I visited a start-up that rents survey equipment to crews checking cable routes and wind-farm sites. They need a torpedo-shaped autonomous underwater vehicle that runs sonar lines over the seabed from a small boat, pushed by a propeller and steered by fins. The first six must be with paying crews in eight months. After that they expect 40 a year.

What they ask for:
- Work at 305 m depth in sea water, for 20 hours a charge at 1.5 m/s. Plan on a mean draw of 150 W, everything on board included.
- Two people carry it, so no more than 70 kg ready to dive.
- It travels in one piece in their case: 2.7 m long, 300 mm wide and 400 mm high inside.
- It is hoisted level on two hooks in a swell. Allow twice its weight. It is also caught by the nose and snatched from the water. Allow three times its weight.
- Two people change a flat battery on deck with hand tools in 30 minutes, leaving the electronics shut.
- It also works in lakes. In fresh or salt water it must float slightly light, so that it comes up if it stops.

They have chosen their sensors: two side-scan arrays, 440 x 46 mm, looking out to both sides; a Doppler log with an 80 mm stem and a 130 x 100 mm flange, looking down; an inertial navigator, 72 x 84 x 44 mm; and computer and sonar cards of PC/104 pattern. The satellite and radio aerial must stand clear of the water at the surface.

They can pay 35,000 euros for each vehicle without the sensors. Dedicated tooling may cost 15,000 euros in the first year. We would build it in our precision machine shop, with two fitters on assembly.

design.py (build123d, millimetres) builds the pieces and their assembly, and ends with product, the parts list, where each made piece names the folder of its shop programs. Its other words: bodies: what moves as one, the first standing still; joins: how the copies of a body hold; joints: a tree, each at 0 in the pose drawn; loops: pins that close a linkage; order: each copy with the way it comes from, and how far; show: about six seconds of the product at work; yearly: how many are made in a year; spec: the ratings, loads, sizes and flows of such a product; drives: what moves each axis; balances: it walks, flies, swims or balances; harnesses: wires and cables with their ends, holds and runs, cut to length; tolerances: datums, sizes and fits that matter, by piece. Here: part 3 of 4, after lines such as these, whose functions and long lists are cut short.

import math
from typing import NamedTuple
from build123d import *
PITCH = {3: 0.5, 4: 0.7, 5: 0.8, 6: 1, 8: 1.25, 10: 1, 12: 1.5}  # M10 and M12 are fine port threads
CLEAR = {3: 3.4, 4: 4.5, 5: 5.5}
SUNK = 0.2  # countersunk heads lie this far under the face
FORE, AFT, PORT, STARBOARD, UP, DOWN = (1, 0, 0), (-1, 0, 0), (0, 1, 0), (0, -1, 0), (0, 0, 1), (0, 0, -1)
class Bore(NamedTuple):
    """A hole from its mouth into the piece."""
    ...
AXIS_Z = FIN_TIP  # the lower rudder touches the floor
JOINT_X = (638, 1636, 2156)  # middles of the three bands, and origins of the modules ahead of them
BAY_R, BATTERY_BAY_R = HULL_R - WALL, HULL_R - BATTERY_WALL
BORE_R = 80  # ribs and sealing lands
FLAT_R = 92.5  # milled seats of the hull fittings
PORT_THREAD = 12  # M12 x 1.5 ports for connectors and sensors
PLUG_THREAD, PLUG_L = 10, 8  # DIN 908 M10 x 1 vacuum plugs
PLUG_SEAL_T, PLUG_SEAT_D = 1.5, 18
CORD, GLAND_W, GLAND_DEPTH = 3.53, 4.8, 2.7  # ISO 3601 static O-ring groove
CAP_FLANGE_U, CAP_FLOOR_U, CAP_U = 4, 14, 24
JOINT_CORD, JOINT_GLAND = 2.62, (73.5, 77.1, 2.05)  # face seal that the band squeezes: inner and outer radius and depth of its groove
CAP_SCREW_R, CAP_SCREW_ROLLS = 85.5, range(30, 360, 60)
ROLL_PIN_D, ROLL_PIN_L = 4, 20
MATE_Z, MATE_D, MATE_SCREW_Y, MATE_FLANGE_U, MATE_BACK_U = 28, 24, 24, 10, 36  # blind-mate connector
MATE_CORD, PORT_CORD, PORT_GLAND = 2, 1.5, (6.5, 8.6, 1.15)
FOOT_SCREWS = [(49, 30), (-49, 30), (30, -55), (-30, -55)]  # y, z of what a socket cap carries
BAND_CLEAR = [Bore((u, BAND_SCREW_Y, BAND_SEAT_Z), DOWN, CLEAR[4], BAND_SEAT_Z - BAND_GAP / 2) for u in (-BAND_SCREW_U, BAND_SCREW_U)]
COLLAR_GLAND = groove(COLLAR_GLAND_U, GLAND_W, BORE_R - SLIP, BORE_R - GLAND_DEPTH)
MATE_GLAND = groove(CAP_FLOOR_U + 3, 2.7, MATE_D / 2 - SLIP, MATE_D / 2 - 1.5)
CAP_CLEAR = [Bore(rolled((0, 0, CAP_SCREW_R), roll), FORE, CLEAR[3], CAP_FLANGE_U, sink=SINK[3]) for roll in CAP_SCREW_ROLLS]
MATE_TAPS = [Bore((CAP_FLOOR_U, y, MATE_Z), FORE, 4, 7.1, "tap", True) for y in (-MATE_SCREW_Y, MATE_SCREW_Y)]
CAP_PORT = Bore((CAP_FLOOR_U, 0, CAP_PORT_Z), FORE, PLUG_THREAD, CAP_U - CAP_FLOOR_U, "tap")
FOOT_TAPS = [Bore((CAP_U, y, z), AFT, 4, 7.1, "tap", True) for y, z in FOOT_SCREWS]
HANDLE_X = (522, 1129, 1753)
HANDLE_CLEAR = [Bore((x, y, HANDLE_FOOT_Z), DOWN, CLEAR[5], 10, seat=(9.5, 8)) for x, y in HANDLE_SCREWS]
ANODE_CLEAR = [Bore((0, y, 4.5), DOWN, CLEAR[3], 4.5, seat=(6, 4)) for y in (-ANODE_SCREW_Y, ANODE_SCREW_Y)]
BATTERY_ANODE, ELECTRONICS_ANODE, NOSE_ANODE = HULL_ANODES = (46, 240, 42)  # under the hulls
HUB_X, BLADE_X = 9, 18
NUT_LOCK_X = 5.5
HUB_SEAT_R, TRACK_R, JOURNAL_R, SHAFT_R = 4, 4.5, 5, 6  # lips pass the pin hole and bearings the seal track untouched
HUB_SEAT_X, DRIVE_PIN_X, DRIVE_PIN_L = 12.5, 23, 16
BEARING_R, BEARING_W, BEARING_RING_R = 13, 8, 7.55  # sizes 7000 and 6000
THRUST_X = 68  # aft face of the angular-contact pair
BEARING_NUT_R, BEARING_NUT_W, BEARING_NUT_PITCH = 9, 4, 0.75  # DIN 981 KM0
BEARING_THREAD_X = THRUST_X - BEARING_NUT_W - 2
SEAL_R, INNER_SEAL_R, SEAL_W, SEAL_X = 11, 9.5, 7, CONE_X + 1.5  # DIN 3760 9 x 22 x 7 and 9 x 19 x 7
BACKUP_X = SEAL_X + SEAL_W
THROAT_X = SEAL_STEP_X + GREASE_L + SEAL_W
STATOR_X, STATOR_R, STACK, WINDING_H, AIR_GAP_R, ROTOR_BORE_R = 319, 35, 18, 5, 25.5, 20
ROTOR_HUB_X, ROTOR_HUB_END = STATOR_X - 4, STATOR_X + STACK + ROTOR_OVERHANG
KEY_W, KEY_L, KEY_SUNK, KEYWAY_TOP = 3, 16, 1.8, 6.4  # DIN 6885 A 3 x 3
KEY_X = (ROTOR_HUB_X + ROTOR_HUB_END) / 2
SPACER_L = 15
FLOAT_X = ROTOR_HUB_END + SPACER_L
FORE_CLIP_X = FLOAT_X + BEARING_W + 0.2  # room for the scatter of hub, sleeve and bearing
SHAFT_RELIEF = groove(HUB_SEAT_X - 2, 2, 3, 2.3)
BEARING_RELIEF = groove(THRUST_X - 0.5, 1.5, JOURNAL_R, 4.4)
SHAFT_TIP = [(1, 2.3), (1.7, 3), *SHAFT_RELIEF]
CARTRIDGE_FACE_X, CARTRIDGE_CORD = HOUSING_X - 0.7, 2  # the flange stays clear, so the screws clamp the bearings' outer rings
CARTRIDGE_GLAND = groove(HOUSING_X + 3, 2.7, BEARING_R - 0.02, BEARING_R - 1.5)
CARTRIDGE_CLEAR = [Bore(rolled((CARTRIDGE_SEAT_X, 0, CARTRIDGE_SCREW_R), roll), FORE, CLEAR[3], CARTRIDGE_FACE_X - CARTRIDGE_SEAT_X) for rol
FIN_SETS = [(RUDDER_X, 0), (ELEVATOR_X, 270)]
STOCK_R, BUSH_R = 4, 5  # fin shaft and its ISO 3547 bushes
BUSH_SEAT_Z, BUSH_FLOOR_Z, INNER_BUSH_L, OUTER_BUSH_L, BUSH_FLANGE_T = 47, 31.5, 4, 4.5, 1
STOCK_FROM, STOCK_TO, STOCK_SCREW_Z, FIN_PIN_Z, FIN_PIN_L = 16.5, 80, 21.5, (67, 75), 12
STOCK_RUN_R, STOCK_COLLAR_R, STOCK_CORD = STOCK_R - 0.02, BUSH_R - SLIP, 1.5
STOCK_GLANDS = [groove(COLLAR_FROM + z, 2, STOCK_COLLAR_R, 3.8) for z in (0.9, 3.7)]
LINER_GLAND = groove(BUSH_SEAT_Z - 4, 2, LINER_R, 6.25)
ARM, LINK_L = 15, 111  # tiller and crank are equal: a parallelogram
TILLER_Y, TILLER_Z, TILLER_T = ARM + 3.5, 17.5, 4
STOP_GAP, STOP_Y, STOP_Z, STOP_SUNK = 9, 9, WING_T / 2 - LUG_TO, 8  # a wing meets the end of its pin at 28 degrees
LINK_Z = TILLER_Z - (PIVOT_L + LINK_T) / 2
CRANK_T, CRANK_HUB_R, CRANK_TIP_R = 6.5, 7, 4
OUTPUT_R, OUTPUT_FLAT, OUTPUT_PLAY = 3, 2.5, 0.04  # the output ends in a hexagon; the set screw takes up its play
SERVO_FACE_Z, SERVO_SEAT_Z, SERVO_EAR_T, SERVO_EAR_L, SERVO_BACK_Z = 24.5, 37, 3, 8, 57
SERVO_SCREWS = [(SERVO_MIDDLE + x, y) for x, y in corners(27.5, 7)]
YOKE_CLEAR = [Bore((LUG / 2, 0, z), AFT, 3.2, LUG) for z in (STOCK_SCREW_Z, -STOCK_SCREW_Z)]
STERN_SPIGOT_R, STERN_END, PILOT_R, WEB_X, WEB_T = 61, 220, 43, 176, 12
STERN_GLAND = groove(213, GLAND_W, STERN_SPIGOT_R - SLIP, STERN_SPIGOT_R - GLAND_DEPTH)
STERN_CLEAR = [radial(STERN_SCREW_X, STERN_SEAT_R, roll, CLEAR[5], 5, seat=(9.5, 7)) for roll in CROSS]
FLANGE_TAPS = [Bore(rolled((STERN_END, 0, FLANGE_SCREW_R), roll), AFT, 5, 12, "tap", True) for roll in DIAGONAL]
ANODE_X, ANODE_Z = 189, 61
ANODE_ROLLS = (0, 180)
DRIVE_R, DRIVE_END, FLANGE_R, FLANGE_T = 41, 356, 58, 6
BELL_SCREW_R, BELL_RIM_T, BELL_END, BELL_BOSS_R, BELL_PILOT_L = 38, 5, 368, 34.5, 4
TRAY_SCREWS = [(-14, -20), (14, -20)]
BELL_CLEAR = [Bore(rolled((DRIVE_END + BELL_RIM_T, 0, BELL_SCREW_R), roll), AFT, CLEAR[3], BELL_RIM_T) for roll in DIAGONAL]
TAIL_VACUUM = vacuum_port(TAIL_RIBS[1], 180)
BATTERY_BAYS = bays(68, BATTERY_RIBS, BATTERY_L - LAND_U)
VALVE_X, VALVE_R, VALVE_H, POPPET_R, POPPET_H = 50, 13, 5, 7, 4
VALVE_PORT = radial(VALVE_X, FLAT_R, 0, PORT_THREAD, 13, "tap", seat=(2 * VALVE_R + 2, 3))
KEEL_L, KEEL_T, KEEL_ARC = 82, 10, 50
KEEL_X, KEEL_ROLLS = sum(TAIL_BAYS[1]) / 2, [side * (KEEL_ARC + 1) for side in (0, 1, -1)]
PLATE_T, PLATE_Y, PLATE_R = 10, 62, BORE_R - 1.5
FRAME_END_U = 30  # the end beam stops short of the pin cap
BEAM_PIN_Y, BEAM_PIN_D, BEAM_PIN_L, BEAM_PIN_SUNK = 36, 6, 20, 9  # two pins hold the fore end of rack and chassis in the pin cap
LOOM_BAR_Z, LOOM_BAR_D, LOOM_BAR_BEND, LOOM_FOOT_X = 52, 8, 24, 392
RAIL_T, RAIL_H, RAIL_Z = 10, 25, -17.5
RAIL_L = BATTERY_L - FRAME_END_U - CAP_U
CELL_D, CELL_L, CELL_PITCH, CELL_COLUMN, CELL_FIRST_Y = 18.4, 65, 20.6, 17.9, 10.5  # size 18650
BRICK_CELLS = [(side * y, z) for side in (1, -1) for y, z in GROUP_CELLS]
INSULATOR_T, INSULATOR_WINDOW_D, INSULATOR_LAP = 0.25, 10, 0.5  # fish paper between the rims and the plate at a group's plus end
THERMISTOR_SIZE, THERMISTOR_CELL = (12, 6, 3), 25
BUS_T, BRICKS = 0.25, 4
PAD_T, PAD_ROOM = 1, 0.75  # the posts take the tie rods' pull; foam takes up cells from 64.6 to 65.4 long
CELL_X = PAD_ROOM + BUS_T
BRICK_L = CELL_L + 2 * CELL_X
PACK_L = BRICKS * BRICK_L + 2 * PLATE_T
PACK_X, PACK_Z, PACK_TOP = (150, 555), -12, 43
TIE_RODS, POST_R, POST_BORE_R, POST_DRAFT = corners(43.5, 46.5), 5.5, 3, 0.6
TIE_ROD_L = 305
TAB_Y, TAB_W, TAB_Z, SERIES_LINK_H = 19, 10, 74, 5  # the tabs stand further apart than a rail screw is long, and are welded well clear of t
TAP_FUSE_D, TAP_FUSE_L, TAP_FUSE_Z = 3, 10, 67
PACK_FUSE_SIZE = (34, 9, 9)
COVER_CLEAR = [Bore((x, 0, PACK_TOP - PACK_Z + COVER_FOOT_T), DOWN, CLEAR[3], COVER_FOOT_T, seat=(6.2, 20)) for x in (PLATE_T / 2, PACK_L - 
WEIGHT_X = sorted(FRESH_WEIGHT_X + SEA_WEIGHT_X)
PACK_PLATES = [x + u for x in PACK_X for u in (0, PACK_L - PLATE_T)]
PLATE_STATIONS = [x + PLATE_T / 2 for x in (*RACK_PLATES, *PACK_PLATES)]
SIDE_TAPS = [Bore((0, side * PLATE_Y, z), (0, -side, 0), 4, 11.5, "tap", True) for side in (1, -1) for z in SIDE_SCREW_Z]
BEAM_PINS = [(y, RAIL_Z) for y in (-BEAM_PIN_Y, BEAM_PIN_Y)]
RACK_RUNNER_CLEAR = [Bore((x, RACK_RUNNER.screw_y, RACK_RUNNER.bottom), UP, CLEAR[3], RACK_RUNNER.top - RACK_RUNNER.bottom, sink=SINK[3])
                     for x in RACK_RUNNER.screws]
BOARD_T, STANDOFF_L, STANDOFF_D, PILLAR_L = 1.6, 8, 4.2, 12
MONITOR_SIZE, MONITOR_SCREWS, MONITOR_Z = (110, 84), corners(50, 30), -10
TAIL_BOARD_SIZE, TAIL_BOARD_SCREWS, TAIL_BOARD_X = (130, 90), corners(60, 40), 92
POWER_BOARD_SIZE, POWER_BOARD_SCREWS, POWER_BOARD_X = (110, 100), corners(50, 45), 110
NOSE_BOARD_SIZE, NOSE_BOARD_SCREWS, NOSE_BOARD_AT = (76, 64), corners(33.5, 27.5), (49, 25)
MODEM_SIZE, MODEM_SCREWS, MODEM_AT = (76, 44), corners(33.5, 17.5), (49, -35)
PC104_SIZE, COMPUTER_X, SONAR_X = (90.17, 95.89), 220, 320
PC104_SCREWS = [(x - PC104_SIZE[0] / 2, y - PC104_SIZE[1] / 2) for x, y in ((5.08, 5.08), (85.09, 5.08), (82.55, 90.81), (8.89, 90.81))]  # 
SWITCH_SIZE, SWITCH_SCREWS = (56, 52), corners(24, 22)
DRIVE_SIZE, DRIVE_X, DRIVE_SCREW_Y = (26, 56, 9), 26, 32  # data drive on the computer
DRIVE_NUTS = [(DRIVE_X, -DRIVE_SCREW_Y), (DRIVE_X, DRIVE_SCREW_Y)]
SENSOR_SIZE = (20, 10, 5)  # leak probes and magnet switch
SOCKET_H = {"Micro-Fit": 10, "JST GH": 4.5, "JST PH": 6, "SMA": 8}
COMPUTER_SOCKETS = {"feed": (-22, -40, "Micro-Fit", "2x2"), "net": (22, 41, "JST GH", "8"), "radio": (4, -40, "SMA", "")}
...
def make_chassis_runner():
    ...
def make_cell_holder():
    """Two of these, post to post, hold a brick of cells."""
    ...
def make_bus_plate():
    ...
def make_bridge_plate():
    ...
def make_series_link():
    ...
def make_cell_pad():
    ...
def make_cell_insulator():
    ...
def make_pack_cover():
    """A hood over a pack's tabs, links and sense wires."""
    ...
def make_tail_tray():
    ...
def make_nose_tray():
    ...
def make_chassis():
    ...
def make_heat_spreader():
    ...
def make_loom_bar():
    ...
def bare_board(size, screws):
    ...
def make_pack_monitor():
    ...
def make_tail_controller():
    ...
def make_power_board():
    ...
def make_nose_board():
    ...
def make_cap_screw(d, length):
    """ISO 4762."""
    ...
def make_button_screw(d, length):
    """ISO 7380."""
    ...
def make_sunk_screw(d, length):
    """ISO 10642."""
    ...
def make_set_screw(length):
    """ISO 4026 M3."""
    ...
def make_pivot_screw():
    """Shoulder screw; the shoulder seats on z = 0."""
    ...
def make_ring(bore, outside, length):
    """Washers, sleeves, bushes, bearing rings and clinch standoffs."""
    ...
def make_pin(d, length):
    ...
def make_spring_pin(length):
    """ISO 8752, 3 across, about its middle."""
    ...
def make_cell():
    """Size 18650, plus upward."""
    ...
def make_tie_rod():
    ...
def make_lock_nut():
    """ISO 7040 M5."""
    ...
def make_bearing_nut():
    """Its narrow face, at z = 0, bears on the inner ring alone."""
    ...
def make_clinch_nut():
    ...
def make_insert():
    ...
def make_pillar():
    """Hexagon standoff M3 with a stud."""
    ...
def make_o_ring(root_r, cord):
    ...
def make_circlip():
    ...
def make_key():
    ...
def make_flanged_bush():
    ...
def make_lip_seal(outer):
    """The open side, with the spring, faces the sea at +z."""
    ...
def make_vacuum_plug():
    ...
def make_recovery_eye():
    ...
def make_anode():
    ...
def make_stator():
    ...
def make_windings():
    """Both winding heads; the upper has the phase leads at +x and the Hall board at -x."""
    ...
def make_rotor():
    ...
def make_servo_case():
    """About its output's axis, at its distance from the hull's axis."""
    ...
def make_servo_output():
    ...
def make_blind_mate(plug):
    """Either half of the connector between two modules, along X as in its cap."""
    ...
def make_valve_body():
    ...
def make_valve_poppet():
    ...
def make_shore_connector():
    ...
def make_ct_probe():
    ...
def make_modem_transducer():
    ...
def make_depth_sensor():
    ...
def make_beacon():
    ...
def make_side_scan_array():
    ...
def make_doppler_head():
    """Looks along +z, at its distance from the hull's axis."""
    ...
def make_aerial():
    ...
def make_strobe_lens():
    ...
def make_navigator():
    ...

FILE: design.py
def card(size, screws, sockets, chips, nuts=()):
    """A bought circuit card with its upright sockets, chips (x, y, length, width, height) and M3 nuts underneath."""
    with BuildPart() as unit:
        add(bare_board(size, screws))
        for x, y, family, pins in sockets.values():
            with Locations((x, y, BOARD_T)):
                Box({"4": 13, "6": 16, "8": 13}.get(pins, 9), 6 if "JST" in family else 9, SOCKET_H[family], align=BASED)
        for x, y, *block in chips:
            with Locations((x, y, BOARD_T)):
                Box(*block, align=BASED)
        for x, y in nuts:
            with Locations((x, y, 0)):
                Cylinder(2.8, 4.5, align=HUNG)
                Hole(1.5)
    return unit.part

def make_computer():
    heat_sink = [(-14, 0, 42, 50, 4)] + [(-14, y, 42, 2, 14) for y in range(-24, 25, 6)]
    board = card(PC104_SIZE, PC104_SCREWS, COMPUTER_SOCKETS, heat_sink + [(-14, 37, 30, 16, 3)], DRIVE_NUTS)
    with BuildPart() as computer:
        add(board)
        with BuildSketch(Plane((-14, 0, BOARD_T + 14))):  # the fan also carries the module's heat to the hull
            RectangleRounded(40, 40, 3)
            Circle(19, mode=Mode.SUBTRACT)
            Circle(10)
            with PolarLocations(14.5, 7):
                Rectangle(10, 1.5, rotation=20)
        extrude(amount=10)
    return computer.part


def make_sonar_processor():
    chips = [(0, 0, 23, 23, 3), (-36, 0, 10, 40, 5), (36, -14, 12, 18, 10), (36, 14, 12, 18, 10)]
    return card(PC104_SIZE, PC104_SCREWS, SONAR_SOCKETS, chips, SWITCH_SCREWS)


def make_gap_pad():
    with BuildPart() as pad:
        Box(*GAP_PAD_SIZE, align=BASED)
    return pad.part


def make_network_switch():
    return card(SWITCH_SIZE, SWITCH_SCREWS, SWITCH_SOCKETS, [(0, 0, 14, 14, 2), (-18, 0, 8, 18, 4), (18, 0, 8, 18, 4)])


def make_modem():
    return card(MODEM_SIZE, MODEM_SCREWS, MODEM_SOCKETS, [(-14, -6, 16, 16, 2), (16, 8, 16, 14, 11)])


def make_data_drive():
    with BuildPart() as drive:
        Box(*DRIVE_SIZE, align=BASED)
        chamfer(drive.edges().group_by(Axis.Z)[-1], 1)
        with BuildSketch():
            SlotCenterToCenter(2 * DRIVE_SCREW_Y, 8, rotation=90)
        extrude(amount=BOARD_T)
        drill([Bore((0, y, 0), UP, CLEAR[3], BOARD_T) for _, y in DRIVE_NUTS])
    return drive.part


def make_thermistor():
    """A pad on a cell that lies along X."""
    with BuildPart() as pad:
        with Locations((0, 0, CELL_D / 2 + 0.8)):
            Box(*THERMISTOR_SIZE)
        Cylinder(CELL_D / 2, CELL_L, rotation=(0, 90, 0), mode=Mode.SUBTRACT)
    return pad.part


def make_pack_fuse():
    """Its tag is at x = 0, its lead leaves at the other end."""
    with BuildPart() as fuse:
        Box(*PACK_FUSE_SIZE, align=(Align.MAX, Align.CENTER, Align.MIN))
        fillet(fuse.edges().filter_by(Axis.X).group_by(Axis.Z)[-1], 3)
    return fuse.part


def make_net_coupler():
    length, width, height = COUPLER_SIZE
    with BuildPart() as coupler:
        Box(length, width, height)
        with Locations(Plane.YZ.offset(length / 2), Plane((-length / 2, 0, 0), x_dir=PORT, z_dir=AFT)):
            Box(11.9, 8.2, 13, align=HUNG, mode=Mode.SUBTRACT)  # IEC 60603-7 jacks
    return coupler.part


def make_magnet_switch():
    """Across the top of the hull's bore, which its foam tape follows."""
    with BuildPart() as switch:
        with Locations((0, 0, BORE_R)):
            Box(*SENSOR_SIZE, rotation=(0, 0, 90), align=HUNG)
        Cylinder(BORE_R, SENSOR_SIZE[0], rotation=(0, 90, 0), mode=Mode.INTERSECT)
    return switch.part


def make_leak_probe():
    """Its contacts run along its long edges; its leads leave at +x."""
    with BuildPart() as sensor:
        Box(*SENSOR_SIZE, align=BASED)
        chamfer(sensor.edges().filter_by(Axis.X).group_by(Axis.Z)[-1], 1)
    return sensor.part


# ---- Places

AXIS = Pos(0, 0, AXIS_Z)
ALONG, AGAINST, ABOUT_FACE = Rot(0, 90, 0), Rot(0, -90, 0), Rot(0, 0, 180)  # a part's z to the bow, to the stern; its x to the stern
SOCKET_ENDS = [AXIS * Pos(x, 0, 0) for x in JOINT_X]
PIN_ENDS = [end * ABOUT_FACE for end in SOCKET_ENDS]
BATTERY, ELECTRONICS, NOSE = SOCKET_ENDS
BAND_HALVES = [end * Rot(roll, 0, 0) for end in SOCKET_ENDS for roll in (0, 180)]
HANDLES = [AXIS * Pos(x, 0, 0) for x in HANDLE_X]
YOKES = [AXIS * Rot(roll, 0, 0) * Pos(x, 0, 0) for x, roll in FIN_SETS]
STOCKS = [yoke * Rot(roll, 0, 0) for yoke in YOKES for roll in (0, 180)]  # upper, lower, port, starboard
SERVOS = [yoke * Pos(LINK_L, 0, 0) for yoke in YOKES]
MOTOR = AXIS * Plane((STATOR_X, 0, 0), x_dir=STARBOARD, z_dir=FORE).location
ANODES = ([AXIS * Rot(roll, 0, 0) * Pos(ANODE_X, 0, ANODE_Z) for roll in ANODE_ROLLS]
          + [hull * Rot(180, 0, 0) * Pos(x, 0, FLAT_R) for hull, x in zip(SOCKET_ENDS, HULL_ANODES)])
TAIL_DECK = AXIS * Pos(BELL_END, 0, TAIL_TRAY["deck"] - TRAY_T)  # decks are placed by their undersides
NOSE_DECK = NOSE * Pos(CAP_U, 0, NOSE_TRAY["deck"] - TRAY_T)
DECK = ELECTRONICS * Pos(0, 0, DECK_Z - SHEET)
LIFT = Pos(0, 0, STANDOFF_L)
TAIL_BOARD = TAIL_DECK * Pos(TAIL_BOARD_X, 0, 0) * LIFT
POWER_BOARD, COMPUTER, SONAR = [DECK * Pos(x, 0, 0) * LIFT for x in (POWER_BOARD_X, COMPUTER_X, SONAR_X)]
SPREADER = DECK * Pos(SONAR_X, 0, SHEET)
SWITCH = SONAR * Pos(0, 0, BOARD_T + PILLAR_L)
NAVIGATOR = DECK * Pos(NAVIGATOR_X, 0, SHEET)
COUPLER = NAVIGATOR * Pos(INLINE_X - NAVIGATOR_X - COUPLER_SIZE[0] / 2, COUPLER_Y, NAVIGATOR_SIZE[2] + COUPLER_SIZE[2] / 2)
NOSE_BOARD, MODEM = [NOSE_DECK * Pos(*at) * LIFT for at in (NOSE_BOARD_AT, MODEM_AT)]
PACKS = [BATTERY * Pos(x, 0, PACK_Z) for x in PACK_X]
BRICK_PLACES = [pack * Pos(PLATE_T + k * BRICK_L, 0, 0) for pack in PACKS for k in range(BRICKS)]
BRICK_ENDS = [Pos(), Pos(BRICK_L, 0, 0) * ABOUT_FACE]
MONITORS = [BATTERY * Plane((x - PILLAR_L, 0, MONITOR_Z), x_dir=STARBOARD, z_dir=AFT).location for x in PACK_X]
THERMISTORS = [pack * Pos(PLATE_T + 45, *BRICK_CELLS[THERMISTOR_CELL]) for pack in PACKS]
SERIES_LINKS = [place * Pos(0, y, TAB_Z - SERIES_LINK_H / 2) for k, place in enumerate(BRICK_PLACES) if k % BRICKS for y in (TAB_Y, -TAB_Y)]
TAP_FUSES = [place for k in range(len(PACKS)) for bricks in [BRICK_PLACES[BRICKS * k:BRICKS * (k + 1)]] for place in (  # from minus to plus
    *(brick * Pos(CELL_X, TAB_Y, TAP_FUSE_Z) * ALONG for brick in bricks), bricks[-1] * Pos(BRICK_L - CELL_X, TAB_Y, TAP_FUSE_Z) * AGAINST,
    *(brick * Pos(CELL_X, -TAB_Y, TAP_FUSE_Z) * ALONG for brick in bricks[::-1]))]
PACK_FUSES = [pack * Pos(PLATE_T + PAD_ROOM, -TAB_Y, PACK_TOP - PACK_Z) for pack in PACKS]
ROD_ENDS = [pack * Pos(x, y, z) * way for pack in PACKS for x, way in ((0, AGAINST), (PACK_L, ALONG)) for y, z in TIE_RODS]
RAILS = [BATTERY * Pos(CAP_U, side * PLATE_Y, RAIL_Z) * Rot(roll, 0, 0) for side, roll in ((1, 0), (-1, 180))]
RACK_RUNNERS, CHASSIS_RUNNERS = [[middle, middle * ABOUT_FACE] for middle in (BATTERY * Pos(CAP_U + RAIL_L / 2, 0, 0), ELECTRONICS * Pos(CHASSIS_RUNNER_X, 0, 0))]
END_BEAMS = [end * Pos(-FRAME_END_U - PLATE_T / 2, 0, 0) for end in (ELECTRONICS, NOSE)]
GUARD, ANTENNA = ELECTRONICS * Pos(GUARD_X, 0, FLAT_R), ELECTRONICS * Pos(ANTENNA_X, 0, ANTENNA_FLAT_R)
RADOME = ANTENNA * Pos(0, 0, ANTENNA_BASE_T)
ARRAYS = [ELECTRONICS * Rot(roll, 0, 0) for roll in ARRAY_ROLLS]
DOPPLER = ELECTRONICS * Rot(180, 0, 0) * Pos(DOPPLER_X, 0, 0)
VACUUM_PORTS = [AXIS * mouth(TAIL_VACUUM), ELECTRONICS * mouth(ELECTRONICS_VACUUM), NOSE * mouth(NOSE_VACUUM),
                *(cap * mouth(CAP_PORT) for cap in (PIN_ENDS[0], SOCKET_ENDS[1], PIN_ENDS[2]))]  # tail and electronics stay shut when the battery is off
VALVE = BATTERY * mouth(VALVE_PORT)
UNIT_PORTS = [ELECTRONICS * mouth(hole) for hole in SHORE_PORTS] + [NOSE * mouth(hole) for hole in (*BOW_PORTS, PROBE_PORT)] + [VALVE]
PROBE_Z, PROBE_LIFT, FLOOR_PROBE_X = -73, 6, 463
FACING_FORE, FACING_AFT = Plane.YZ.location, ABOUT_FACE * Plane.YZ.location
PROBE_SEATS, LEAK_PROBES = zip(  # one at each end of every module, since a leak tips the wet end down
    ("Pin cap-1", PIN_ENDS[0] * Pos(CAP_U, 0, PROBE_Z) * FACING_FORE),
    ("Frame plate-1", BATTERY * Pos(CAP_U + PLATE_T, 0, PROBE_Z) * FACING_FORE),
    ("Frame plate-2", ELECTRONICS * Pos(CAP_U + PLATE_T, 0, PROBE_Z) * FACING_FORE),
    ("Socket cap-3", NOSE * Pos(CAP_U, 0, PROBE_Z) * FACING_FORE),
    ("Drive housing-1", AXIS * Pos(STERN_END + FLANGE_T, 0, PROBE_LIFT - FLANGE_R) * FACING_FORE),
    ("Battery hull-1", BATTERY * Pos(BATTERY_BAYS[-1][1], 0, PROBE_LIFT - BATTERY_BAY_R) * FACING_AFT),
    ("Electronics hull-1", ELECTRONICS * Pos(FLOOR_PROBE_X, 0, -math.sqrt(BORE_R**2 - (SENSOR_SIZE[1] / 2) ** 2))),
    ("Nose shell-1", NOSE * Pos(NOSE_SEAM - NOSE_WALL, 0, PROBE_LIFT - NOSE_RIB_R) * FACING_AFT * ABOUT_FACE))
MAGNET_SWITCH = ELECTRONICS * Rot(REED_ROLL, 0, 0) * Pos(GUARD_X, 0, 0)
CARDS = [(TAIL_BOARD, TAIL_BOARD_SCREWS), *((monitor, MONITOR_SCREWS) for monitor in MONITORS), (POWER_BOARD, POWER_BOARD_SCREWS),
         (COMPUTER, PC104_SCREWS), (SONAR, PC104_SCREWS), (SWITCH, SWITCH_SCREWS), (NOSE_BOARD, NOSE_BOARD_SCREWS), (MODEM, MODEM_SCREWS),
         (COMPUTER * Pos(0, 0, BOARD_T), DRIVE_NUTS)]
DECKS = [(TAIL_DECK, TAIL_TRAY["standoffs"]), (DECK, CHASSIS_STANDOFFS), (NOSE_DECK, NOSE_TRAY["standoffs"])]
BUS_FACES, PAD_FACES = [[x for k in range(BRICKS) for x in (k * BRICK_L + inset, (k + 1) * BRICK_L - inset)]
                        for inset in (PAD_ROOM + BUS_T / 2, PAD_ROOM / 2)]  # the last face takes the bridge


def on_axis(x, frame=AXIS):
    return frame * Pos(x, 0, 0) * ALONG


def middle_of(gland):
    return (gland[0][0] + gland[-1][0]) / 2


if __name__ == "__main__":
    socket_cap, pin_cap, band_half, handle = make_socket_cap(), make_pin_cap(), make_band_half(), make_handle()
    rudder_fin, elevator_fin, fin_shaft, yoke = make_rudder_fin(), make_elevator_fin(), make_fin_shaft(), make_yoke()
    link, crank, servo_case, servo_output = make_link(), make_crank(), make_servo_case(), make_servo_output()
    frame_plate, pack_plate, trim_weight, rail = make_frame_plate(), make_pack_plate(), make_trim_weight(), make_rail()
    cell_holder, bus_plate, bridge_plate, pack_monitor = make_cell_holder(), make_bus_plate(), make_bridge_plate(), make_pack_monitor()
    cell, array, anode, sensor = make_cell(), make_side_scan_array(), make_anode(), make_leak_probe()
    mate_socket, mate_plug, shore_connector = make_blind_mate(False), make_blind_mate(True), make_shore_connector()
    m3x10, m3x12, m4x10, m4x16, m4x20 = [make_cap_screw(*size) for size in ((3, 10), (3, 12), (4, 10), (4, 16), (4, 20))]
    m5x12, m5x16 = make_cap_screw(5, 12), make_cap_screw(5, 16)
    button3x6, button3x10, button4x8, button4x12 = [make_button_screw(*size) for size in ((3, 6), (3, 10), (4, 8), (4, 12))]
    sunk3x10, sunk3x12, sunk4x16, sunk4x20 = [make_sunk_screw(*size) for size in ((3, 10), (3, 12), (4, 16), (4, 20))]
    inner_ring = make_ring(2 * JOURNAL_R, 2 * BEARING_RING_R, BEARING_W)
    outer_ring = make_ring(2 * BEARING_RING_R + 0.1, 2 * BEARING_R, BEARING_W)
    fin_liner, liner_ring = make_fin_liner(), make_o_ring(LINER_GLAND[1][1], STOCK_CORD)
    inner_bush, outer_bush = make_ring(2 * STOCK_R, 2 * BUSH_R, INNER_BUSH_L), make_flanged_bush()
    collar_ring, joint_ring = make_o_ring(COLLAR_GLAND[1][1], CORD), make_o_ring(JOINT_GLAND[0], JOINT_CORD)
    stock_ring, plug_seal = make_o_ring(STOCK_GLANDS[0][1][1], STOCK_CORD), make_ring(10.7, 16, PLUG_SEAL_T)
    short_stop, long_stop = [make_pin(4, WEB_X + STOP_SUNK - x - STOP_GAP) for x, _ in FIN_SETS]
    roll_pin, fin_pin, circlip, vacuum_plug = make_pin(ROLL_PIN_D, ROLL_PIN_L), make_spring_pin(FIN_PIN_L), make_circlip(), make_vacuum_plug()
    pivot_screw, set_screw, insert, clinch_nut = make_pivot_screw(), make_set_screw(4), make_insert(), make_clinch_nut()
    tie_rod, washer, lock_nut, keel_plate = make_tie_rod(), make_ring(5.3, 10, 1), make_lock_nut(), make_keel_plate()
    end_beam, beam_pin, rack_runner, chassis_runner = make_end_beam(), make_pin(BEAM_PIN_D, BEAM_PIN_L), make_rack_runner(), make_chassis_runner()
    series_link, cell_pad, cell_insulator, pack_cover = make_series_link(), make_cell_pad(), make_cell_insulator(), make_pack_cover()
    tap_fuse, pack_fuse = make_pin(TAP_FUSE_D, TAP_FUSE_L), make_pack_fuse()
    mate_ring, array_ring = make_o_ring(MATE_GLAND[1][1], MATE_CORD), make_o_ring(ARRAY_GLAND[1][1], MATE_CORD)
    port_ring = make_o_ring(PORT_GLAND[0], PORT_CORD)
    standoff, pillar, thermistor = make_ring(3, STANDOFF_D, STANDOFF_L), make_pillar(), make_thermistor()
    caps = SOCKET_ENDS + PIN_ENDS

    assembly = Compound(children=[
        BATTERY * make_battery_hull(),  # Battery hull-1
        AXIS * make_tail_cone(),  # Tail cone-1
        ELECTRONICS * make_electronics_hull(),  # Electronics hull-1
        NOSE * make_nose_shell(),  # Nose shell-1
        NOSE * make_nose_cap(),  # Nose cap-1
        *[NOSE * mouth(hole) * button4x12 for hole in DOME_CLEAR],  # Nose cap screw
        *[end * socket_cap for end in SOCKET_ENDS],  # Socket cap
        *[end * pin_cap for end in PIN_ENDS],  # Pin cap
        *[on_axis(middle_of(COLLAR_GLAND), end) * collar_ring for end in caps],  # Collar O-ring
        *[on_axis(JOINT_GLAND[2] / 2, end) * joint_ring for end in PIN_ENDS],  # Joint O-ring
        *[end * Pos(SUNK, 0, 0) * mouth(hole) * sunk3x10 for end in caps for hole in CAP_CLEAR],  # End cap screw
        *[end * Pos(-ROLL_PIN_L / 2, 0, CAP_SCREW_R) * ALONG * roll_pin for end in SOCKET_ENDS],  # Clocking dowel
        *[end * Pos(0, 0, MATE_Z) * mate_socket for end in SOCKET_ENDS],  # Blind-mate socket
        *[end * Pos(0, 0, MATE_Z) * mate_plug for end in PIN_ENDS],  # Blind-mate plug
        *[on_axis(middle_of(MATE_GLAND), end * Pos(0, 0, MATE_Z)) * mate_ring for end in caps],  # Connector O-ring
        *[end * Pos(MATE_FLANGE_U - CAP_FLOOR_U, 0, 0) * mouth(hole) * m4x10 for end in caps for hole in MATE_TAPS],  # Connector screw
        *[place * band_half for place in BAND_HALVES],  # Band half
        *[place * mouth(hole) * m4x20 for place in BAND_HALVES for hole in BAND_CLEAR],  # Band screw
        *[place * handle for place in HANDLES],  # Handle
        *[place * mouth(hole) * m5x16 for place in HANDLES for hole in HANDLE_CLEAR],  # Handle screw
        *[place * plug_seal for place in VACUUM_PORTS],  # Bonded seal
        *[place * Pos(0, 0, PLUG_SEAL_T) * vacuum_plug for place in VACUUM_PORTS],  # Vacuum plug
        *[place * Pos(0, 0, PORT_GLAND[2] / 2) * port_ring for place in UNIT_PORTS],  # Port O-ring
        *[place * sensor for place in LEAK_PROBES],  # Leak probe
        VALVE * make_valve_body(),  # Relief valve body-1
        VALVE * Pos(0, 0, VALVE_H) * make_valve_poppet(),  # Relief valve poppet-1
        *[AXIS * Pos(KEEL_X, 0, 0) * Rot(roll - KEEL_ARC / 2, 0, 0) * keel_plate for roll in KEEL_ROLLS],  # Keel plate

        AXIS * make_fin_housing(),  # Fin housing-1
        on_axis(middle_of(STERN_GLAND)) * make_o_ring(STERN_GLAND[1][1], CORD),  # Stern O-ring-1
        *[AXIS * mouth(hole) * m5x12 for hole in STERN_CLEAR],  # Stern screw
        *[place * anode for place in ANODES],  # Anode
        *[place * mouth(hole) * m3x12 for place in ANODES for hole in ANODE_CLEAR],  # Anode screw
        AXIS * make_seal_cartridge(),  # Seal cartridge-1
        on_axis(middle_of(CARTRIDGE_GLAND)) * make_o_ring(CARTRIDGE_GLAND[1][1], CARTRIDGE_CORD),  # Cartridge O-ring-1
        AXIS * Pos(BACKUP_X, 0, 0) * AGAINST * make_lip_seal(SEAL_R),  # Lip seal-1
        on_axis(BACKUP_X) * make_backup_ring(),  # Back-up ring-1
        AXIS * Pos(THROAT_X, 0, 0) * AGAINST * make_lip_seal(INNER_SEAL_R),  # Inner lip seal-1
        *[AXIS * mouth(hole) * m3x12 for hole in CARTRIDGE_CLEAR],  # Cartridge screw
        AXIS * make_propeller(),  # Propeller-1
        AXIS * make_propeller_nut(),  # Propeller nut-1
        AXIS * Rot(90, 0, 0) * Pos(NUT_LOCK_X, 0, 6) * make_set_screw(3),  # Nut lock screw-1
        AXIS * make_propeller_shaft(),  # Propeller shaft-1
        AXIS * Pos(DRIVE_PIN_X, 0, 0) * make_spring_pin(DRIVE_PIN_L),  # Drive pin-1
        *[on_axis(THRUST_X + k * BEARING_W) * inner_ring for k in (1, 0)],  # Thrust bearing inner
        *[on_axis(THRUST_X + k * BEARING_W) * outer_ring for k in (1, 0)],  # Thrust bearing outer
        on_axis(FLOAT_X) * inner_ring,  # Floating bearing inner-1
        on_axis(FLOAT_X) * outer_ring,  # Floating bearing outer-1
        AXIS * Pos(THRUST_X, 0, 0) * AGAINST * make_bearing_nut(),  # Bearing nut-1
        on_axis(FORE_CLIP_X) * circlip,  # Circlip-1
        AXIS * Pos(KEY_X, 0, JOURNAL_R - KEY_SUNK) * make_key(),  # Key-1
        AXIS * make_rotor_hub(),  # Motor hub-1
        on_axis(ROTOR_HUB_END) * make_ring(10.1, 14, SPACER_L),  # Spacer sleeve-1
        MOTOR * make_stator(),  # Motor stator-1
        MOTOR * make_windings(),  # Motor windings-1
        MOTOR * make_rotor(),  # Motor rotor-1
        AXIS * make_drive_housing(),  # Drive housing-1
        *[AXIS * Pos(FLANGE_T, 0, 0) * mouth(hole) * m5x16 for hole in FLANGE_TAPS],  # Flange screw
        AXIS * make_end_bell(),  # End bell-1
        *[AXIS * mouth(hole) * m3x12 for hole in BELL_CLEAR],  # End bell screw
        AXIS * Pos(BELL_END, 0, 0) * make_tail_tray(),  # Tail tray-1
        *[AXIS * Pos(BELL_END + TRAY_T, y, z) * ALONG * button4x8 for y, z in TRAY_SCREWS],  # Tray screw
        TAIL_BOARD * make_tail_controller(),  # Tail controller-1

        STOCKS[0] * rudder_fin,  # Upper rudder fin-1
        STOCKS[1] * rudder_fin,  # Lower rudder fin-1
        *[place * elevator_fin for place in STOCKS[2:]],  # Elevator fin
        *[place * fin_shaft for place in STOCKS],  # Fin shaft
        *[place * Pos(0, 0, z) * Rot(90, 0, 0) * fin_pin for place in STOCKS for z in FIN_PIN_Z],  # Fin pin
        *[place * Pos(0, 0, middle_of(gland)) * stock_ring for place in STOCKS for gland in STOCK_GLANDS],  # Fin O-ring
        *[place * fin_liner for place in STOCKS],  # Fin liner
        *[place * Pos(0, 0, middle_of(LINER_GLAND)) * liner_ring for place in STOCKS],  # Liner O-ring
        *[place * Pos(0, 0, BUSH_FLOOR_Z) * inner_bush for place in STOCKS],  # Inner bush
        *[place * Pos(0, 0, BUSH_SEAT_Z) * outer_bush for place in STOCKS],  # Outer bush
        *[place * yoke for place in YOKES],  # Yoke
        *[place * mouth(hole) * m3x12 for place in YOKES for hole in YOKE_CLEAR],  # Yoke screw
        *[YOKES[0] * Pos(STOP_GAP, y, STOP_Z) * ALONG * short_stop for y in (-STOP_Y, STOP_Y)],  # Rudder stop pin
        *[YOKES[1] * Pos(STOP_GAP, y, STOP_Z) * ALONG * long_stop for y in (-STOP_Y, STOP_Y)],  # Elevator stop pin
        *[place * Pos(0, ARM, LINK_Z) * link for place in YOKES],  # Link
        *[place * Pos(0, ARM, TILLER_Z) * Rot(180, 0, 0) * pivot_screw for place in YOKES + SERVOS],  # Pivot screw
        *[place * Pos(0, 0, TILLER_Z) * crank for place in SERVOS],  # Servo crank
        *[place * Pos(0, OUTPUT_PLAY - OUTPUT_FLAT - 4, TILLER_Z + CRANK_T / 2) * Rot(90, 0, 0) * set_screw for place in SERVOS],  # Set screw
        *[place * servo_case for place in SERVOS],  # Fin servo case
        *[place * servo_output for place in SERVOS],  # Fin servo output
        *[place * Pos(x, y, SERVO_SEAT_Z + SERVO_EAR_T) * m3x10 for place in SERVOS for x, y in SERVO_SCREWS],  # Servo screw

        *[end * Pos(CAP_U + PLATE_T / 2, 0, 0) * frame_plate for end in (BATTERY, ELECTRONICS)],  # Frame plate
        *[place * end_beam for place in END_BEAMS],  # End beam
        *[place * Pos(PLATE_T / 2 - BEAM_PIN_SUNK, y, z) * ALONG * beam_pin for place in END_BEAMS for y, z in BEAM_PINS],  # Beam pin
        *[end * Pos(PLATE_T, 0, 0) * mouth(hole) * m4x16 for end in (BATTERY, ELECTRONICS) for hole in FOOT_TAPS],  # Frame screw
        *[place * rail for place in RAILS],  # Battery rail
        *[place * rack_runner for place in RACK_RUNNERS],  # Rack runner
        *[place * Pos(0, 0, SUNK) * mouth(hole) * sunk3x12 for place in RACK_RUNNERS for hole in RACK_RUNNER_CLEAR],  # Rack runner screw
        *[BATTERY * Pos(x, 0, 0) * mouth(hole) * Pos(0, 0, RAIL_T - SUNK) * sunk4x20
          for hole in SIDE_TAPS for x in (*PLATE_STATIONS, *WEIGHT_X)],  # Rail screw
        *[BATTERY * Pos(x, 0, 0) * trim_weight for x in WEIGHT_X],  # Trim weight
        *[BATTERY * Pos(x + PLATE_T / 2, 0, 0) * pack_plate for x in PACK_PLATES],  # Pack plate
        *[place * end * cell_holder for place in BRICK_PLACES for end in BRICK_ENDS],  # Cell holder
        *[place * (Pos(CELL_X, y, z) * ALONG if y > 0 else Pos(CELL_X + CELL_L, y, z) * AGAINST) * cell
          for place in BRICK_PLACES for y, z in BRICK_CELLS],  # Cell
        *[place * end * Pos(CELL_X + CELL_L - INSULATOR_T, 0, 0) * Plane.YZ.location * cell_insulator for place in BRICK_PLACES for end in BRICK_ENDS],  # Cell insulator
        *[pack * Pos(PLATE_T + x, 0, 0) * Rot(0, 0, turn) * Plane.YZ.location * bus_plate
          for pack in PACKS for x in BUS_FACES[:-1] for turn in (0, 180)],  # Bus plate
        *[pack * Pos(PLATE_T + BUS_FACES[-1], 0, 0) * Plane.YZ.location * bridge_plate for pack in PACKS],  # Bridge plate
        *[pack * Pos(PLATE_T + x, 0, 0) * Plane.YZ.location * cell_pad for pack in PACKS for x in PAD_FACES],  # Cell pad
        *[place * Plane.YZ.location * series_link for place in SERIES_LINKS],  # Series link
        *[place * tap_fuse for place in TAP_FUSES],  # Tap fuse
        *[place * pack_fuse for place in PACK_FUSES],  # Pack fuse
        *[pack * pack_cover for pack in PACKS],  # Pack cover
        *[pack * mouth(hole) * m3x10 for pack in PACKS for hole in COVER_CLEAR],  # Cover screw
        *[pack * Pos((PACK_L + TIE_ROD_L) / 2, y, z) * ALONG * tie_rod for pack in PACKS for y, z in TIE_RODS],  # Tie rod
        *[place * washer for place in ROD_ENDS],  # Washer
        *[place * Pos(0, 0, 1) * lock_nut for place in ROD_ENDS],  # Lock nut
        *[place * thermistor for place in THERMISTORS],  # Pack thermistor
        *[place * pack_monitor for place in MONITORS],  # Pack monitor
        *[place * Pos(x, y, -PILLAR_L) * pillar for place in MONITORS for x, y in MONITOR_SCREWS],  # Pillar

        ELECTRONICS * make_chassis(),  # Chassis-1
        *[ELECTRONICS * Pos(x, 0, 0) * mouth(hole) * Pos(0, 0, SHEET) * button4x12 for hole in SIDE_TAPS for x in CHASSIS_STATIONS],  # Chassis screw
        *[place * chassis_runner for place in CHASSIS_RUNNERS],  # Chassis runner
        *[place * Pos(0, 0, SHEET) * mouth(hole) * button3x10 for place in CHASSIS_RUNNERS for hole in CHASSIS_RUNNER_TAPS],  # Chassis runner screw

        ELECTRONICS * make_loom_bar(),  # Loom bar-1
        ELECTRONICS * Pos(CAP_U + SUNK, 0, LOOM_BAR_Z) * AGAINST * sunk4x20,  # Loom bar screw-1
        DECK * Pos(LOOM_FOOT_X, 0, 0) * Rot(180, 0, 0) * button4x12,  # Loom foot screw-1
        *[deck * Pos(x, y) * standoff for deck, spots in DECKS for x, y in spots],  # Standoff
        POWER_BOARD * make_power_board(),  # Power board-1
        COMPUTER * make_computer(),  # Control computer-1
        COMPUTER * Pos(DRIVE_X, 0, BOARD_T) * make_data_drive(),  # Data drive-1
        SPREADER * make_heat_spreader(),  # Heat spreader-1
        *[SPREADER * mouth(hole) * Pos(0, 0, SHEET) * button3x6 for hole in SPREADER_TAPS],  # Spreader screw
        SPREADER * Pos(0, 0, SPREADER_SIZE[2]) * make_gap_pad(),  # Thermal pad-1
        SONAR * make_sonar_processor(),  # Sonar processor-1
        *[SWITCH * Pos(x, y, -PILLAR_L) * pillar for x, y in SWITCH_SCREWS],  # Pillar
        SWITCH * make_network_switch(),  # Network switch-1
        *[place * Pos(x, y, BOARD_T) * button3x6 for place, spots in CARDS for x, y in spots],  # Board screw
        NAVIGATOR * make_navigator(),  # Inertial navigator-1
        *[NAVIGATOR * Pos(x, y, -SHEET) * Rot(180, 0, 0) * clinch_nut for x, y in NAVIGATOR_SCREWS],  # Clinch nut
        *[NAVIGATOR * Pos(x, y, NAVIGATOR_FOOT_T) * m4x10 for x, y in NAVIGATOR_SCREWS],  # Navigator screw
        COUPLER * make_net_coupler(),  # Network coupler-1
        MAGNET_SWITCH * make_magnet_switch(),  # Magnet switch-1
        GUARD * Pos(0, 0, GUARD_H) * make_magnet_key(),  # Magnet key-1
        GUARD * Pos(0, 0, GUARD_H - MAGNET_KEY_STEM + MAGNET_SUNK) * make_pin(MAGNET_D, MAGNET_L),  # Magnet-1
        GUARD * make_port_guard(),  # Port guard-1
        *[GUARD * mouth(hole) * m4x10 for hole in GUARD_CLEAR],  # Guard screw
        ELECTRONICS * mouth(SHORE_PORTS[0]) * shore_connector,  # Charging port-1
        ELECTRONICS * mouth(SHORE_PORTS[1]) * shore_connector,  # Ethernet port-1
        ANTENNA * make_antenna_base(),  # Antenna base-1
        ANTENNA * Pos(0, 0, ANTENNA_GLAND[2] / 2) * make_o_ring(ANTENNA_GLAND[0], ANTENNA_CORD),  # Antenna O-ring-1
        *[ANTENNA * mouth(hole) * m4x10 for hole in ANTENNA_CLEAR],  # Antenna screw
        RADOME * make_radome(),  # Radome-1
        RADOME * make_aerial(),  # Aerial-1
        RADOME * Pos(-AERIAL_RAKE, 0, AERIAL_SIZE[2]) * make_strobe_lens(),  # Strobe lens-1
        RADOME * Pos(0, 0, middle_of(AERIAL_GLAND)) * make_o_ring(AERIAL_GLAND[1][1], MATE_CORD),  # Aerial O-ring-1
        *[RADOME * mouth(hole) * insert for hole in RADOME_CLEAR],  # Insert
        *[ANTENNA * Pos(0, 0, SUNK) * mouth(hole) * sunk4x16 for hole in RADOME_CLEAR],  # Radome screw
        *[place * array for place in ARRAYS],  # Side-scan array
        *[place * Pos(ARRAY_STEM_X, 0, middle_of(ARRAY_GLAND)) * array_ring for place in ARRAYS],  # Array O-ring
        *[place * mouth(hole) * m5x12 for place in ARRAYS for hole in ARRAY_CLEAR],  # Array screw
        DOPPLER * make_doppler_head(),  # Doppler head-1
        DOPPLER * Pos(0, 0, middle_of(DOPPLER_GLAND)) * make_o_ring(DOPPLER_GLAND[1][1], DOPPLER_CORD),  # Doppler O-ring-1
        *[DOPPLER * mouth(hole) * m5x12 for hole in DOPPLER_CLEAR],  # Doppler screw

        NOSE * Pos(CAP_U, 0, 0) * make_nose_tray(),  # Nose tray-1
        *[NOSE * Pos(CAP_U + TRAY_T, y, z) * ALONG * button4x8 for y, z in FOOT_SCREWS[2:]],  # Tray screw
        NOSE_BOARD * make_nose_board(),  # Nose board-1
        MODEM * make_modem(),  # Acoustic modem-1
        NOSE * mouth(BOW_PORTS[0]) * make_modem_transducer(),  # Modem transducer-1
        NOSE * mouth(BOW_PORTS[1]) * make_depth_sensor(),  # Depth sensor-1
        NOSE * mouth(BOW_PORTS[2]) * make_beacon(),  # Locator beacon-1
        NOSE * mouth(PROBE_PORT) * make_ct_probe(),  # CT probe-1
        NOSE * mouth(EYE_TAP) * make_recovery_eye(),  # Recovery eye-1
    ])


# ---- Pieces, joins and order of assembly

def point(frame, x=0, y=0, z=0):
    return [round(v, 3) for v in (frame * Pos(x, y, z)).position]


def heading(frame, way):
    return [round(v, 6) for v in (frame * Pos(*way)).position - frame.position]


def copies(piece, count, batch=0):
    """The names of one batch of count copies."""
    return [f"{piece}-{batch * count + k + 1}" for k in range(count)]


def made(folder, material, finish, **more):
    return {"folder": folder, "material": material, "finish": finish, **more}


def unit(name, material, finish, grams, **more):
    return {"bought": name, "material": material, "finish": finish, "grams": grams, **more}


def stainless(name):
    return {"bought": name, "material": STAINLESS, "finish": "stainless steel"}


def o_ring(root_r, cord):
    return {"bought": f"ORING {2 * root_r:g}x{cord:g}", "material": "rubber NBR", "finish": "black rubber"}


def thread(male, d, start, end, pitch=None):
    return {"male": male, "d": d, "pitch": pitch or PITCH[d], "from": start, "to": end}


def stem(d, length):
    return [thread(True, d, (0, 0, 0), (0, 0, -length))]


def card_nuts(spots):
    return [thread(False, 3, (x, y, BOARD_T), (x, y, -4.5)) for x, y in spots]


def put(names, way=None, travel=30):
    step = {"put": [names] if isinstance(names, str) else names}
    return {**step, "from": way, "travel": travel} if way else step


def put_each(piece, ways, travel=30, count=1):
    return [put(copies(piece, count, k), way, travel) for k, way in enumerate(ways)]


def group(name, first, *steps):
    return {"group": name, "steps": [put(first), *steps]}


ALUMINIUM, STAINLESS, SHEET_ALLOY = "aluminium 6061-T6", "stainless steel 316", "aluminium 5052-H32"
ACETAL, SHEET_BRASS = "acetal (POM)", "brass C260"
TAB_STEEL = "steel DC01"  # nickel-plated like the cells' cans, so every weld of a pack joins like to like
HULL_PAINT, BLACK, ORANGE = "#d3e2ea paint", "black anodised", "#e8561c plastic"
MOTOR_NAME = "frameless torque motor 70 x 18, bore 40, 1.25 N m, Hall sensors, wound for 28 V, 1900 rpm, 250 W"
SERVO_NAME = "servo gearmotor 28 V 8 W, 250:1, 2 N m, 3 N m peak, absolute magnetic encoder, RS-485"
THRUST_NAME = "angular contact ball bearing 7000, 10 x 26 x 8, universal pair, back to back, light preload"
VALVE_NAME = "subsea pressure relief valve M12 x 1.5, opens at 0.2 bar, lifts by hand, takes a vacuum adapter, 60 bar"

PIECES = {
    "Tail cone": made("tail_cone", ALUMINIUM, HULL_PAINT),
    "Battery hull": made("battery_hull", ALUMINIUM, HULL_PAINT),
    "Electronics hull": made("electronics_hull", ALUMINIUM, HULL_PAINT),
    "Nose shell": made("nose_shell", ALUMINIUM, HULL_PAINT),
    "Nose cap": made("nose_cap", "PA12", "#3d302e plastic"),
    "Socket cap": made("socket_cap", ALUMINIUM, BLACK),
    "Pin cap": made("pin_cap", ALUMINIUM, BLACK),
    "Band half": made("band_half", ALUMINIUM, BLACK),
    "Handle": made("handle", ALUMINIUM, BLACK),
    "Fin housing": made("fin_housing", ALUMINIUM, BLACK),
    "Seal cartridge": made("seal_cartridge", ALUMINIUM, BLACK),
    "Propeller": made("propeller", "PA12", "black plastic"),
    "Back-up ring": made("backup_ring", STAINLESS, "stainless steel"),
    "Propeller nut": made("propeller_nut", STAINLESS, "blackened steel", threads=[thread(False, 6, (0, 0, 0), (HUB_X, 0, 0))]),
    "Propeller shaft": made("propeller_shaft", STAINLESS, "stainless steel", threads=[  # the seal track is hard-chromed
        thread(True, 6, (SHAFT_TIP[0][0], 0, 0), (SHAFT_RELIEF[0][0], 0, 0)),
        thread(True, 2 * JOURNAL_R, (BEARING_THREAD_X, 0, 0), (BEARING_RELIEF[0][0], 0, 0), BEARING_NUT_PITCH)]),
    "Motor hub": made("rotor_hub", ALUMINIUM, "aluminium"),
    "Drive housing": made("drive_housing", ALUMINIUM, "aluminium"),
    "End bell": made("end_bell", ALUMINIUM, "aluminium"),
    "Upper rudder fin": made("rudder_fin", "PA12", ORANGE),
    "Lower rudder fin": made("rudder_fin", "PA12", "black plastic"),
    "Elevator fin": made("elevator_fin", "PA12", "black plastic"),
    "Fin shaft": made("fin_shaft", STAINLESS, "stainless steel"),  # cold-drawn bar, yield 400 MPa
    "Fin liner": made("fin_liner", STAINLESS, "stainless steel"),
    "Yoke": made("yoke", "alloy steel 42CrMo4", "blackened steel"),  # the sea squeezes its bow with 240 N
    "Link": made("link", "phosphor bronze", "bronze"),
    "Servo crank": made("crank", ALUMINIUM, "aluminium"),
    "Frame plate": made("frame_plate", ALUMINIUM, "aluminium"),
    "End beam": made("end_beam", ALUMINIUM, "aluminium"),
    "Rack runner": made("rack_runner", ACETAL, "white plastic"),
    "Chassis runner": made("chassis_runner", ACETAL, "white plastic"),
    "Keel plate": made("keel_plate", SHEET_BRASS, "brass"),
    "Battery rail": made("rail", ALUMINIUM, "aluminium"),
    "Trim weight": made("trim_weight", "brass C360", "brass"),
    "Pack plate": made("pack_plate", "PVC", "light grey plastic"),
    "Cell holder": made("cell_holder", "PC-ABS V0", "dark grey plastic"),
    "Bus plate": made("bus_plate", TAB_STEEL, "nickel"),
    "Bridge plate": made("bridge_plate", TAB_STEEL, "nickel"),
    "Series link": made("series_link", TAB_STEEL, "nickel"),
    "Cell pad": made("cell_pad", "foam", "black rubber"),
    "Cell insulator": made("cell_insulator", "card", "#4f7f72 plastic"),  # self-adhesive fish paper
    "Pack cover": made("pack_cover", "PA12", "black plastic"),
    "Tail tray": made("tail_tray", SHEET_ALLOY, "aluminium"),
    "Nose tray": made("nose_tray", SHEET_ALLOY, "aluminium"),
    "Chassis": made("chassis", SHEET_ALLOY, BLACK),
    "Heat spreader": made("heat_spreader", ALUMINIUM, "aluminium"),  # set on the deck in heat-sink paste
    "Loom bar": made("loom_bar", ALUMINIUM, "aluminium"),
    "Port guard": made("port_guard", ACETAL, "black plastic", threads=[thread(False, PORT_THREAD, (0, 0, 0), (0, 0, GUARD_H))]),
    "Magnet key": made("magnet_key", "PVC", "#e2c81e plastic", threads=stem(PORT_THREAD, MAGNET_KEY_STEM)),
    "Antenna base": made("antenna_base", ALUMINIUM, BLACK),
    "Radome": made("radome", "PA12", ORANGE),
    "Tail controller": made("tail_controller", "FR4", "green"),
    "Pack monitor": made("pack_monitor", "FR4", "green"),
    "Power board": made("power_board", "FR4", "green"),
    "Nose board": made("nose_board", "FR4", "green"),

    "Motor stator": unit(MOTOR_NAME, "laminated silicon steel", "steel", 161),
    "Motor windings": unit(MOTOR_NAME, "copper, potted", "copper", 113),
    "Motor rotor": unit(MOTOR_NAME, "steel ring with neodymium magnets", "nickel", 113),
    "Fin servo case": unit(SERVO_NAME, "aluminium", BLACK, 95),
    "Fin servo output": unit(SERVO_NAME, "stainless steel", "stainless steel", 4),
    "Cell": unit("lithium-ion cell 18650, 3.6 V 3.5 Ah", "nickel-plated steel", "#2f6fc0 plastic", 48),
    "Pack thermistor": unit("NTC thermistor 10 k in a surface pad, with leads", "epoxy", "black plastic", 0.3),
    "Pack fuse": unit("ceramic fuse 6.3 x 32, 10 A, breaks 10 kA at 250 V DC, with tags, in an insulating case", "ceramic", "white plastic", 5),
    "Tap fuse": unit("axial fuse 1 A, very fast, breaks 300 A at 125 V DC, sleeved", "ceramic", "#2e8b57 plastic", 0.3),
    "Blind-mate socket": unit("sealed blind-mate socket, 8 floating contacts, 60 V 13 A", "PBT-GF30", "black plastic", 45),
    "Blind-mate plug": unit("sealed blind-mate plug, 8 floating contacts, 60 V 13 A", "PBT-GF30", "black plastic", 50),
    "Control computer": unit("PC/104 control computer without stack-through pins, with cooler, GNSS, Iridium and Wi-Fi radios, 9 to 36 V 20 W", "FR4", "#1d5c35 plastic", 235,
                             threads=card_nuts(DRIVE_NUTS)),
    "Data drive": unit("1 TB solid-state drive in a docking carrier", "aluminium", BLACK, 35),
    "Sonar processor": unit("side-scan sonar processor, 900 and 1800 kHz, 9 to 36 V 18 W", "FR4", "#1d5c35 plastic", 140, threads=card_nuts(SWITCH_SCREWS)),
    "Thermal pad": unit("self-adhesive thermal gap pad 84 x 36 x 2.25, soft, 5 W/mK", "silicone", "light grey rubber", 21),
    "Network switch": unit("embedded gigabit Ethernet switch, 5 to 60 V 2 W", "FR4", "#1c3f7a plastic", 25),
    "Network coupler": unit("self-adhesive inline coupler RJ45, Cat6", "ABS", "black plastic", 8),
    "Acoustic modem": unit("acoustic modem card, 20 to 30 kHz, 12 to 36 V 4 W", "FR4", "#1d5c35 plastic", 60),
    "Inertial navigator": unit("fibre-optic inertial navigator, 9 to 36 V 12 W", "aluminium", "#30475e paint", 700),
    "Doppler head": unit("Doppler velocity log, 300 kHz phased array, 12 to 36 V 8 W, 60 bar", "polyurethane", "black plastic", 750),
    "Side-scan array": unit("potted side-scan array, 900 and 1800 kHz, 60 bar", "polyurethane", "#3d302e plastic", 450),
    "Aerial": unit("GNSS, Iridium and Wi-Fi aerial with triplexer and 28 V 2 W strobe, potted", "epoxy", "dark grey plastic", 55),
    "Charging port": unit("wet-mate bulkhead connector, 2 contacts, 60 V 15 A, with blanking cap", STAINLESS, "black rubber", 30,
                          threads=stem(PORT_THREAD, NOSE_WALL)),
    "Ethernet port": unit("wet-mate gigabit bulkhead connector, 8 contacts, with blanking cap", STAINLESS, "black rubber", 30,
                          threads=stem(PORT_THREAD, NOSE_WALL)),
    "Modem transducer": unit("acoustic modem transducer, 20 to 30 kHz", "polyurethane", "black rubber", 180, threads=stem(PORT_THREAD, NOSE_WALL)),
    "Depth sensor": unit("pressure sensor 40 bar, RS-485, 9 to 36 V", STAINLESS, "stainless steel", 50, threads=stem(PORT_THREAD, NOSE_WALL)),
    "Locator beacon": unit("self-powered locator pinger, 37.5 kHz", "aluminium", BLACK, 75, threads=stem(PORT_THREAD, NOSE_WALL)),
    "CT probe": unit("conductivity and temperature probe, RS-485, 9 to 36 V", "polyurethane", "#3d302e plastic", 45,
                     threads=stem(PORT_THREAD, NOSE_WALL)),
    "Leak probe": unit("self-adhesive leak probe with leads", "ABS", "white plastic", 2),
    "Magnet switch": unit("self-adhesive reed switch with leads, normally open, 10 to 15 AT, 100 V 0.5 A", "ABS", "black plastic", 2),
    "Magnet": unit("rod magnet 6 x 10, neodymium N42, epoxy-coated", "neodymium", "black plastic", 2.1),
    "Strobe lens": unit("light pipe 10 x 18 with a diffusing dome", "PC", "clear", 1.5),
    "Relief valve body": unit(VALVE_NAME, STAINLESS, "stainless steel", 24, threads=stem(PORT_THREAD, NOSE_WALL)),
    "Relief valve poppet": unit(VALVE_NAME, ACETAL, "black plastic", 2),
    "Anode": unit("zinc anode 38 x 12 x 8", "zinc", "zinc", 20),
    "Recovery eye": unit("swivel eye bolt M8 x 12, eye 25, 300 kg in any direction, stainless, thread lock", STAINLESS, "dark grey steel", 60,
                         threads=stem(EYE_THREAD, EYE_SHANK)),
    "Vacuum plug": unit("screw plug DIN908 M10x1, stainless A4, hexagon socket 5", STAINLESS, "dark grey steel", 9, threads=stem(PLUG_THREAD, PLUG_L)),
    "Bonded seal": unit("bonded seal M10, 10.7 x 16 x 1.5, nitrile, 400 bar", STAINLESS, "stainless steel", 1),
    "Lip seal": unit("spring-loaded PTFE rotary shaft seal 9 x 22 x 7, 40 bar", "PTFE", "black rubber", 5),
    "Inner lip seal": unit("spring-loaded PTFE rotary shaft seal 9 x 19 x 7, 40 bar", "PTFE", "black rubber", 4),
    "Collar O-ring": o_ring(COLLAR_GLAND[1][1], CORD),  # sold as 151.99 x 3.53 and stretched 2%
    "Joint O-ring": o_ring(JOINT_GLAND[0], JOINT_CORD),  # sold as 145.72 x 2.62 and stretched 1%
    "Connector O-ring": o_ring(MATE_GLAND[1][1], MATE_CORD),
    "Port O-ring": o_ring(PORT_GLAND[0], PORT_CORD),
    "Array O-ring": o_ring(ARRAY_GLAND[1][1], MATE_CORD),
    "Stern O-ring": o_ring(STERN_GLAND[1][1], CORD),  # sold as 113.89 x 3.53 and stretched 2%
    "Cartridge O-ring": o_ring(CARTRIDGE_GLAND[1][1], CARTRIDGE_CORD),
    "Fin O-ring": o_ring(STOCK_GLANDS[0][1][1], STOCK_CORD),  # sold as 7.5 x 1.5 and stretched 1%
    "Liner O-ring": o_ring(LINER_GLAND[1][1], STOCK_CORD),
    "Aerial O-ring": o_ring(AERIAL_GLAND[1][1], MATE_CORD),
    "Antenna O-ring": o_ring(ANTENNA_GLAND[0], ANTENNA_CORD),
    "Doppler O-ring": o_ring(DOPPLER_GLAND[1][1], DOPPLER_CORD),  # sold as 75 x 2.5 and stretched 2%
    "Thrust bearing inner": unit(THRUST_NAME, "bearing steel 100Cr6", "steel", 6),
    "Thrust bearing outer": unit(THRUST_NAME, "bearing steel 100Cr6", "steel", 13),
    "Floating bearing inner": {"bought": "BEARING 6000"},
    "Floating bearing outer": {"bought": "BEARING 6000"},
    "Inner bush": unit("plain bush 8 x 10 x 4, plastic for use under water", "acetal (POM)", "dark grey plastic", 0.2),
    "Outer bush": unit("flanged plain bush 8 x 10 x 5.5, flange 15, plastic for use under water", "acetal (POM)", "dark grey plastic", 0.4),
    "Bearing nut": unit("bearing lock nut DIN 981 KM0, M10 x 0.75, thread lock", "steel C45", "steel", 4,
                        threads=[thread(False, 2 * JOURNAL_R, (0, 0, 0), (0, 0, BEARING_NUT_W), BEARING_NUT_PITCH)]),
    "Circlip": unit("shaft circlip DIN 471 10 x 1, groove 9.6 x 1.1", "spring steel", "blackened steel", 0.4, flexible=True),
    "Key": unit("parallel key DIN6885 A 3 x 3 x 16, steel C45", "steel C45", "steel", 1.1),
    "Spacer sleeve": unit("spacer sleeve 10 x 14 x 15", "aluminium", "aluminium", 3),
    "Drive pin": unit("slotted spring pin ISO 8752 3 x 16, stainless A4", STAINLESS, "stainless steel", 0.5),
    "Fin pin": unit("slotted spring pin ISO 8752 3 x 12, stainless A4", STAINLESS, "stainless steel", 0.4),
    "Pivot screw": unit("shoulder screw 4 x 3.2, M3, stainless, thread lock", STAINLESS, "stainless steel", 1.4, threads=stem(3, TILLER_T)),
    "Pillar": unit("brass hexagon pillar M3 x 12 with a stud of 6", "brass", "brass", 2.6,
                   threads=stem(3, 6) + [thread(False, 3, (0, 0, PILLAR_L), (0, 0, PILLAR_L - 7))]),
    "Rudder stop pin": unit("hardened dowel pin 4 m6 x 20, steel, DIN 6325", "bearing steel 100Cr6", "steel", 2),
    "Elevator stop pin": unit("hardened dowel pin 4 m6 x 36, steel, DIN 6325", "bearing steel 100Cr6", "steel", 3.5),
    "Clocking dowel": stainless("ISO2338 4x20"),
    "Tie rod": stainless(f"ROD M5x{TIE_ROD_L}"),
    "Washer": stainless("ISO7089 M5"),
    "Lock nut": stainless("ISO7040 M5"),
    "Beam pin": stainless(f"ISO2338 {BEAM_PIN_D}x{BEAM_PIN_L}"),
    "Standoff": {"bought": "STANDOFF M3x8"},
    "Clinch nut": {"bought": "CLINCH M4"},
    "Insert": stainless("INSERT M4x8"),
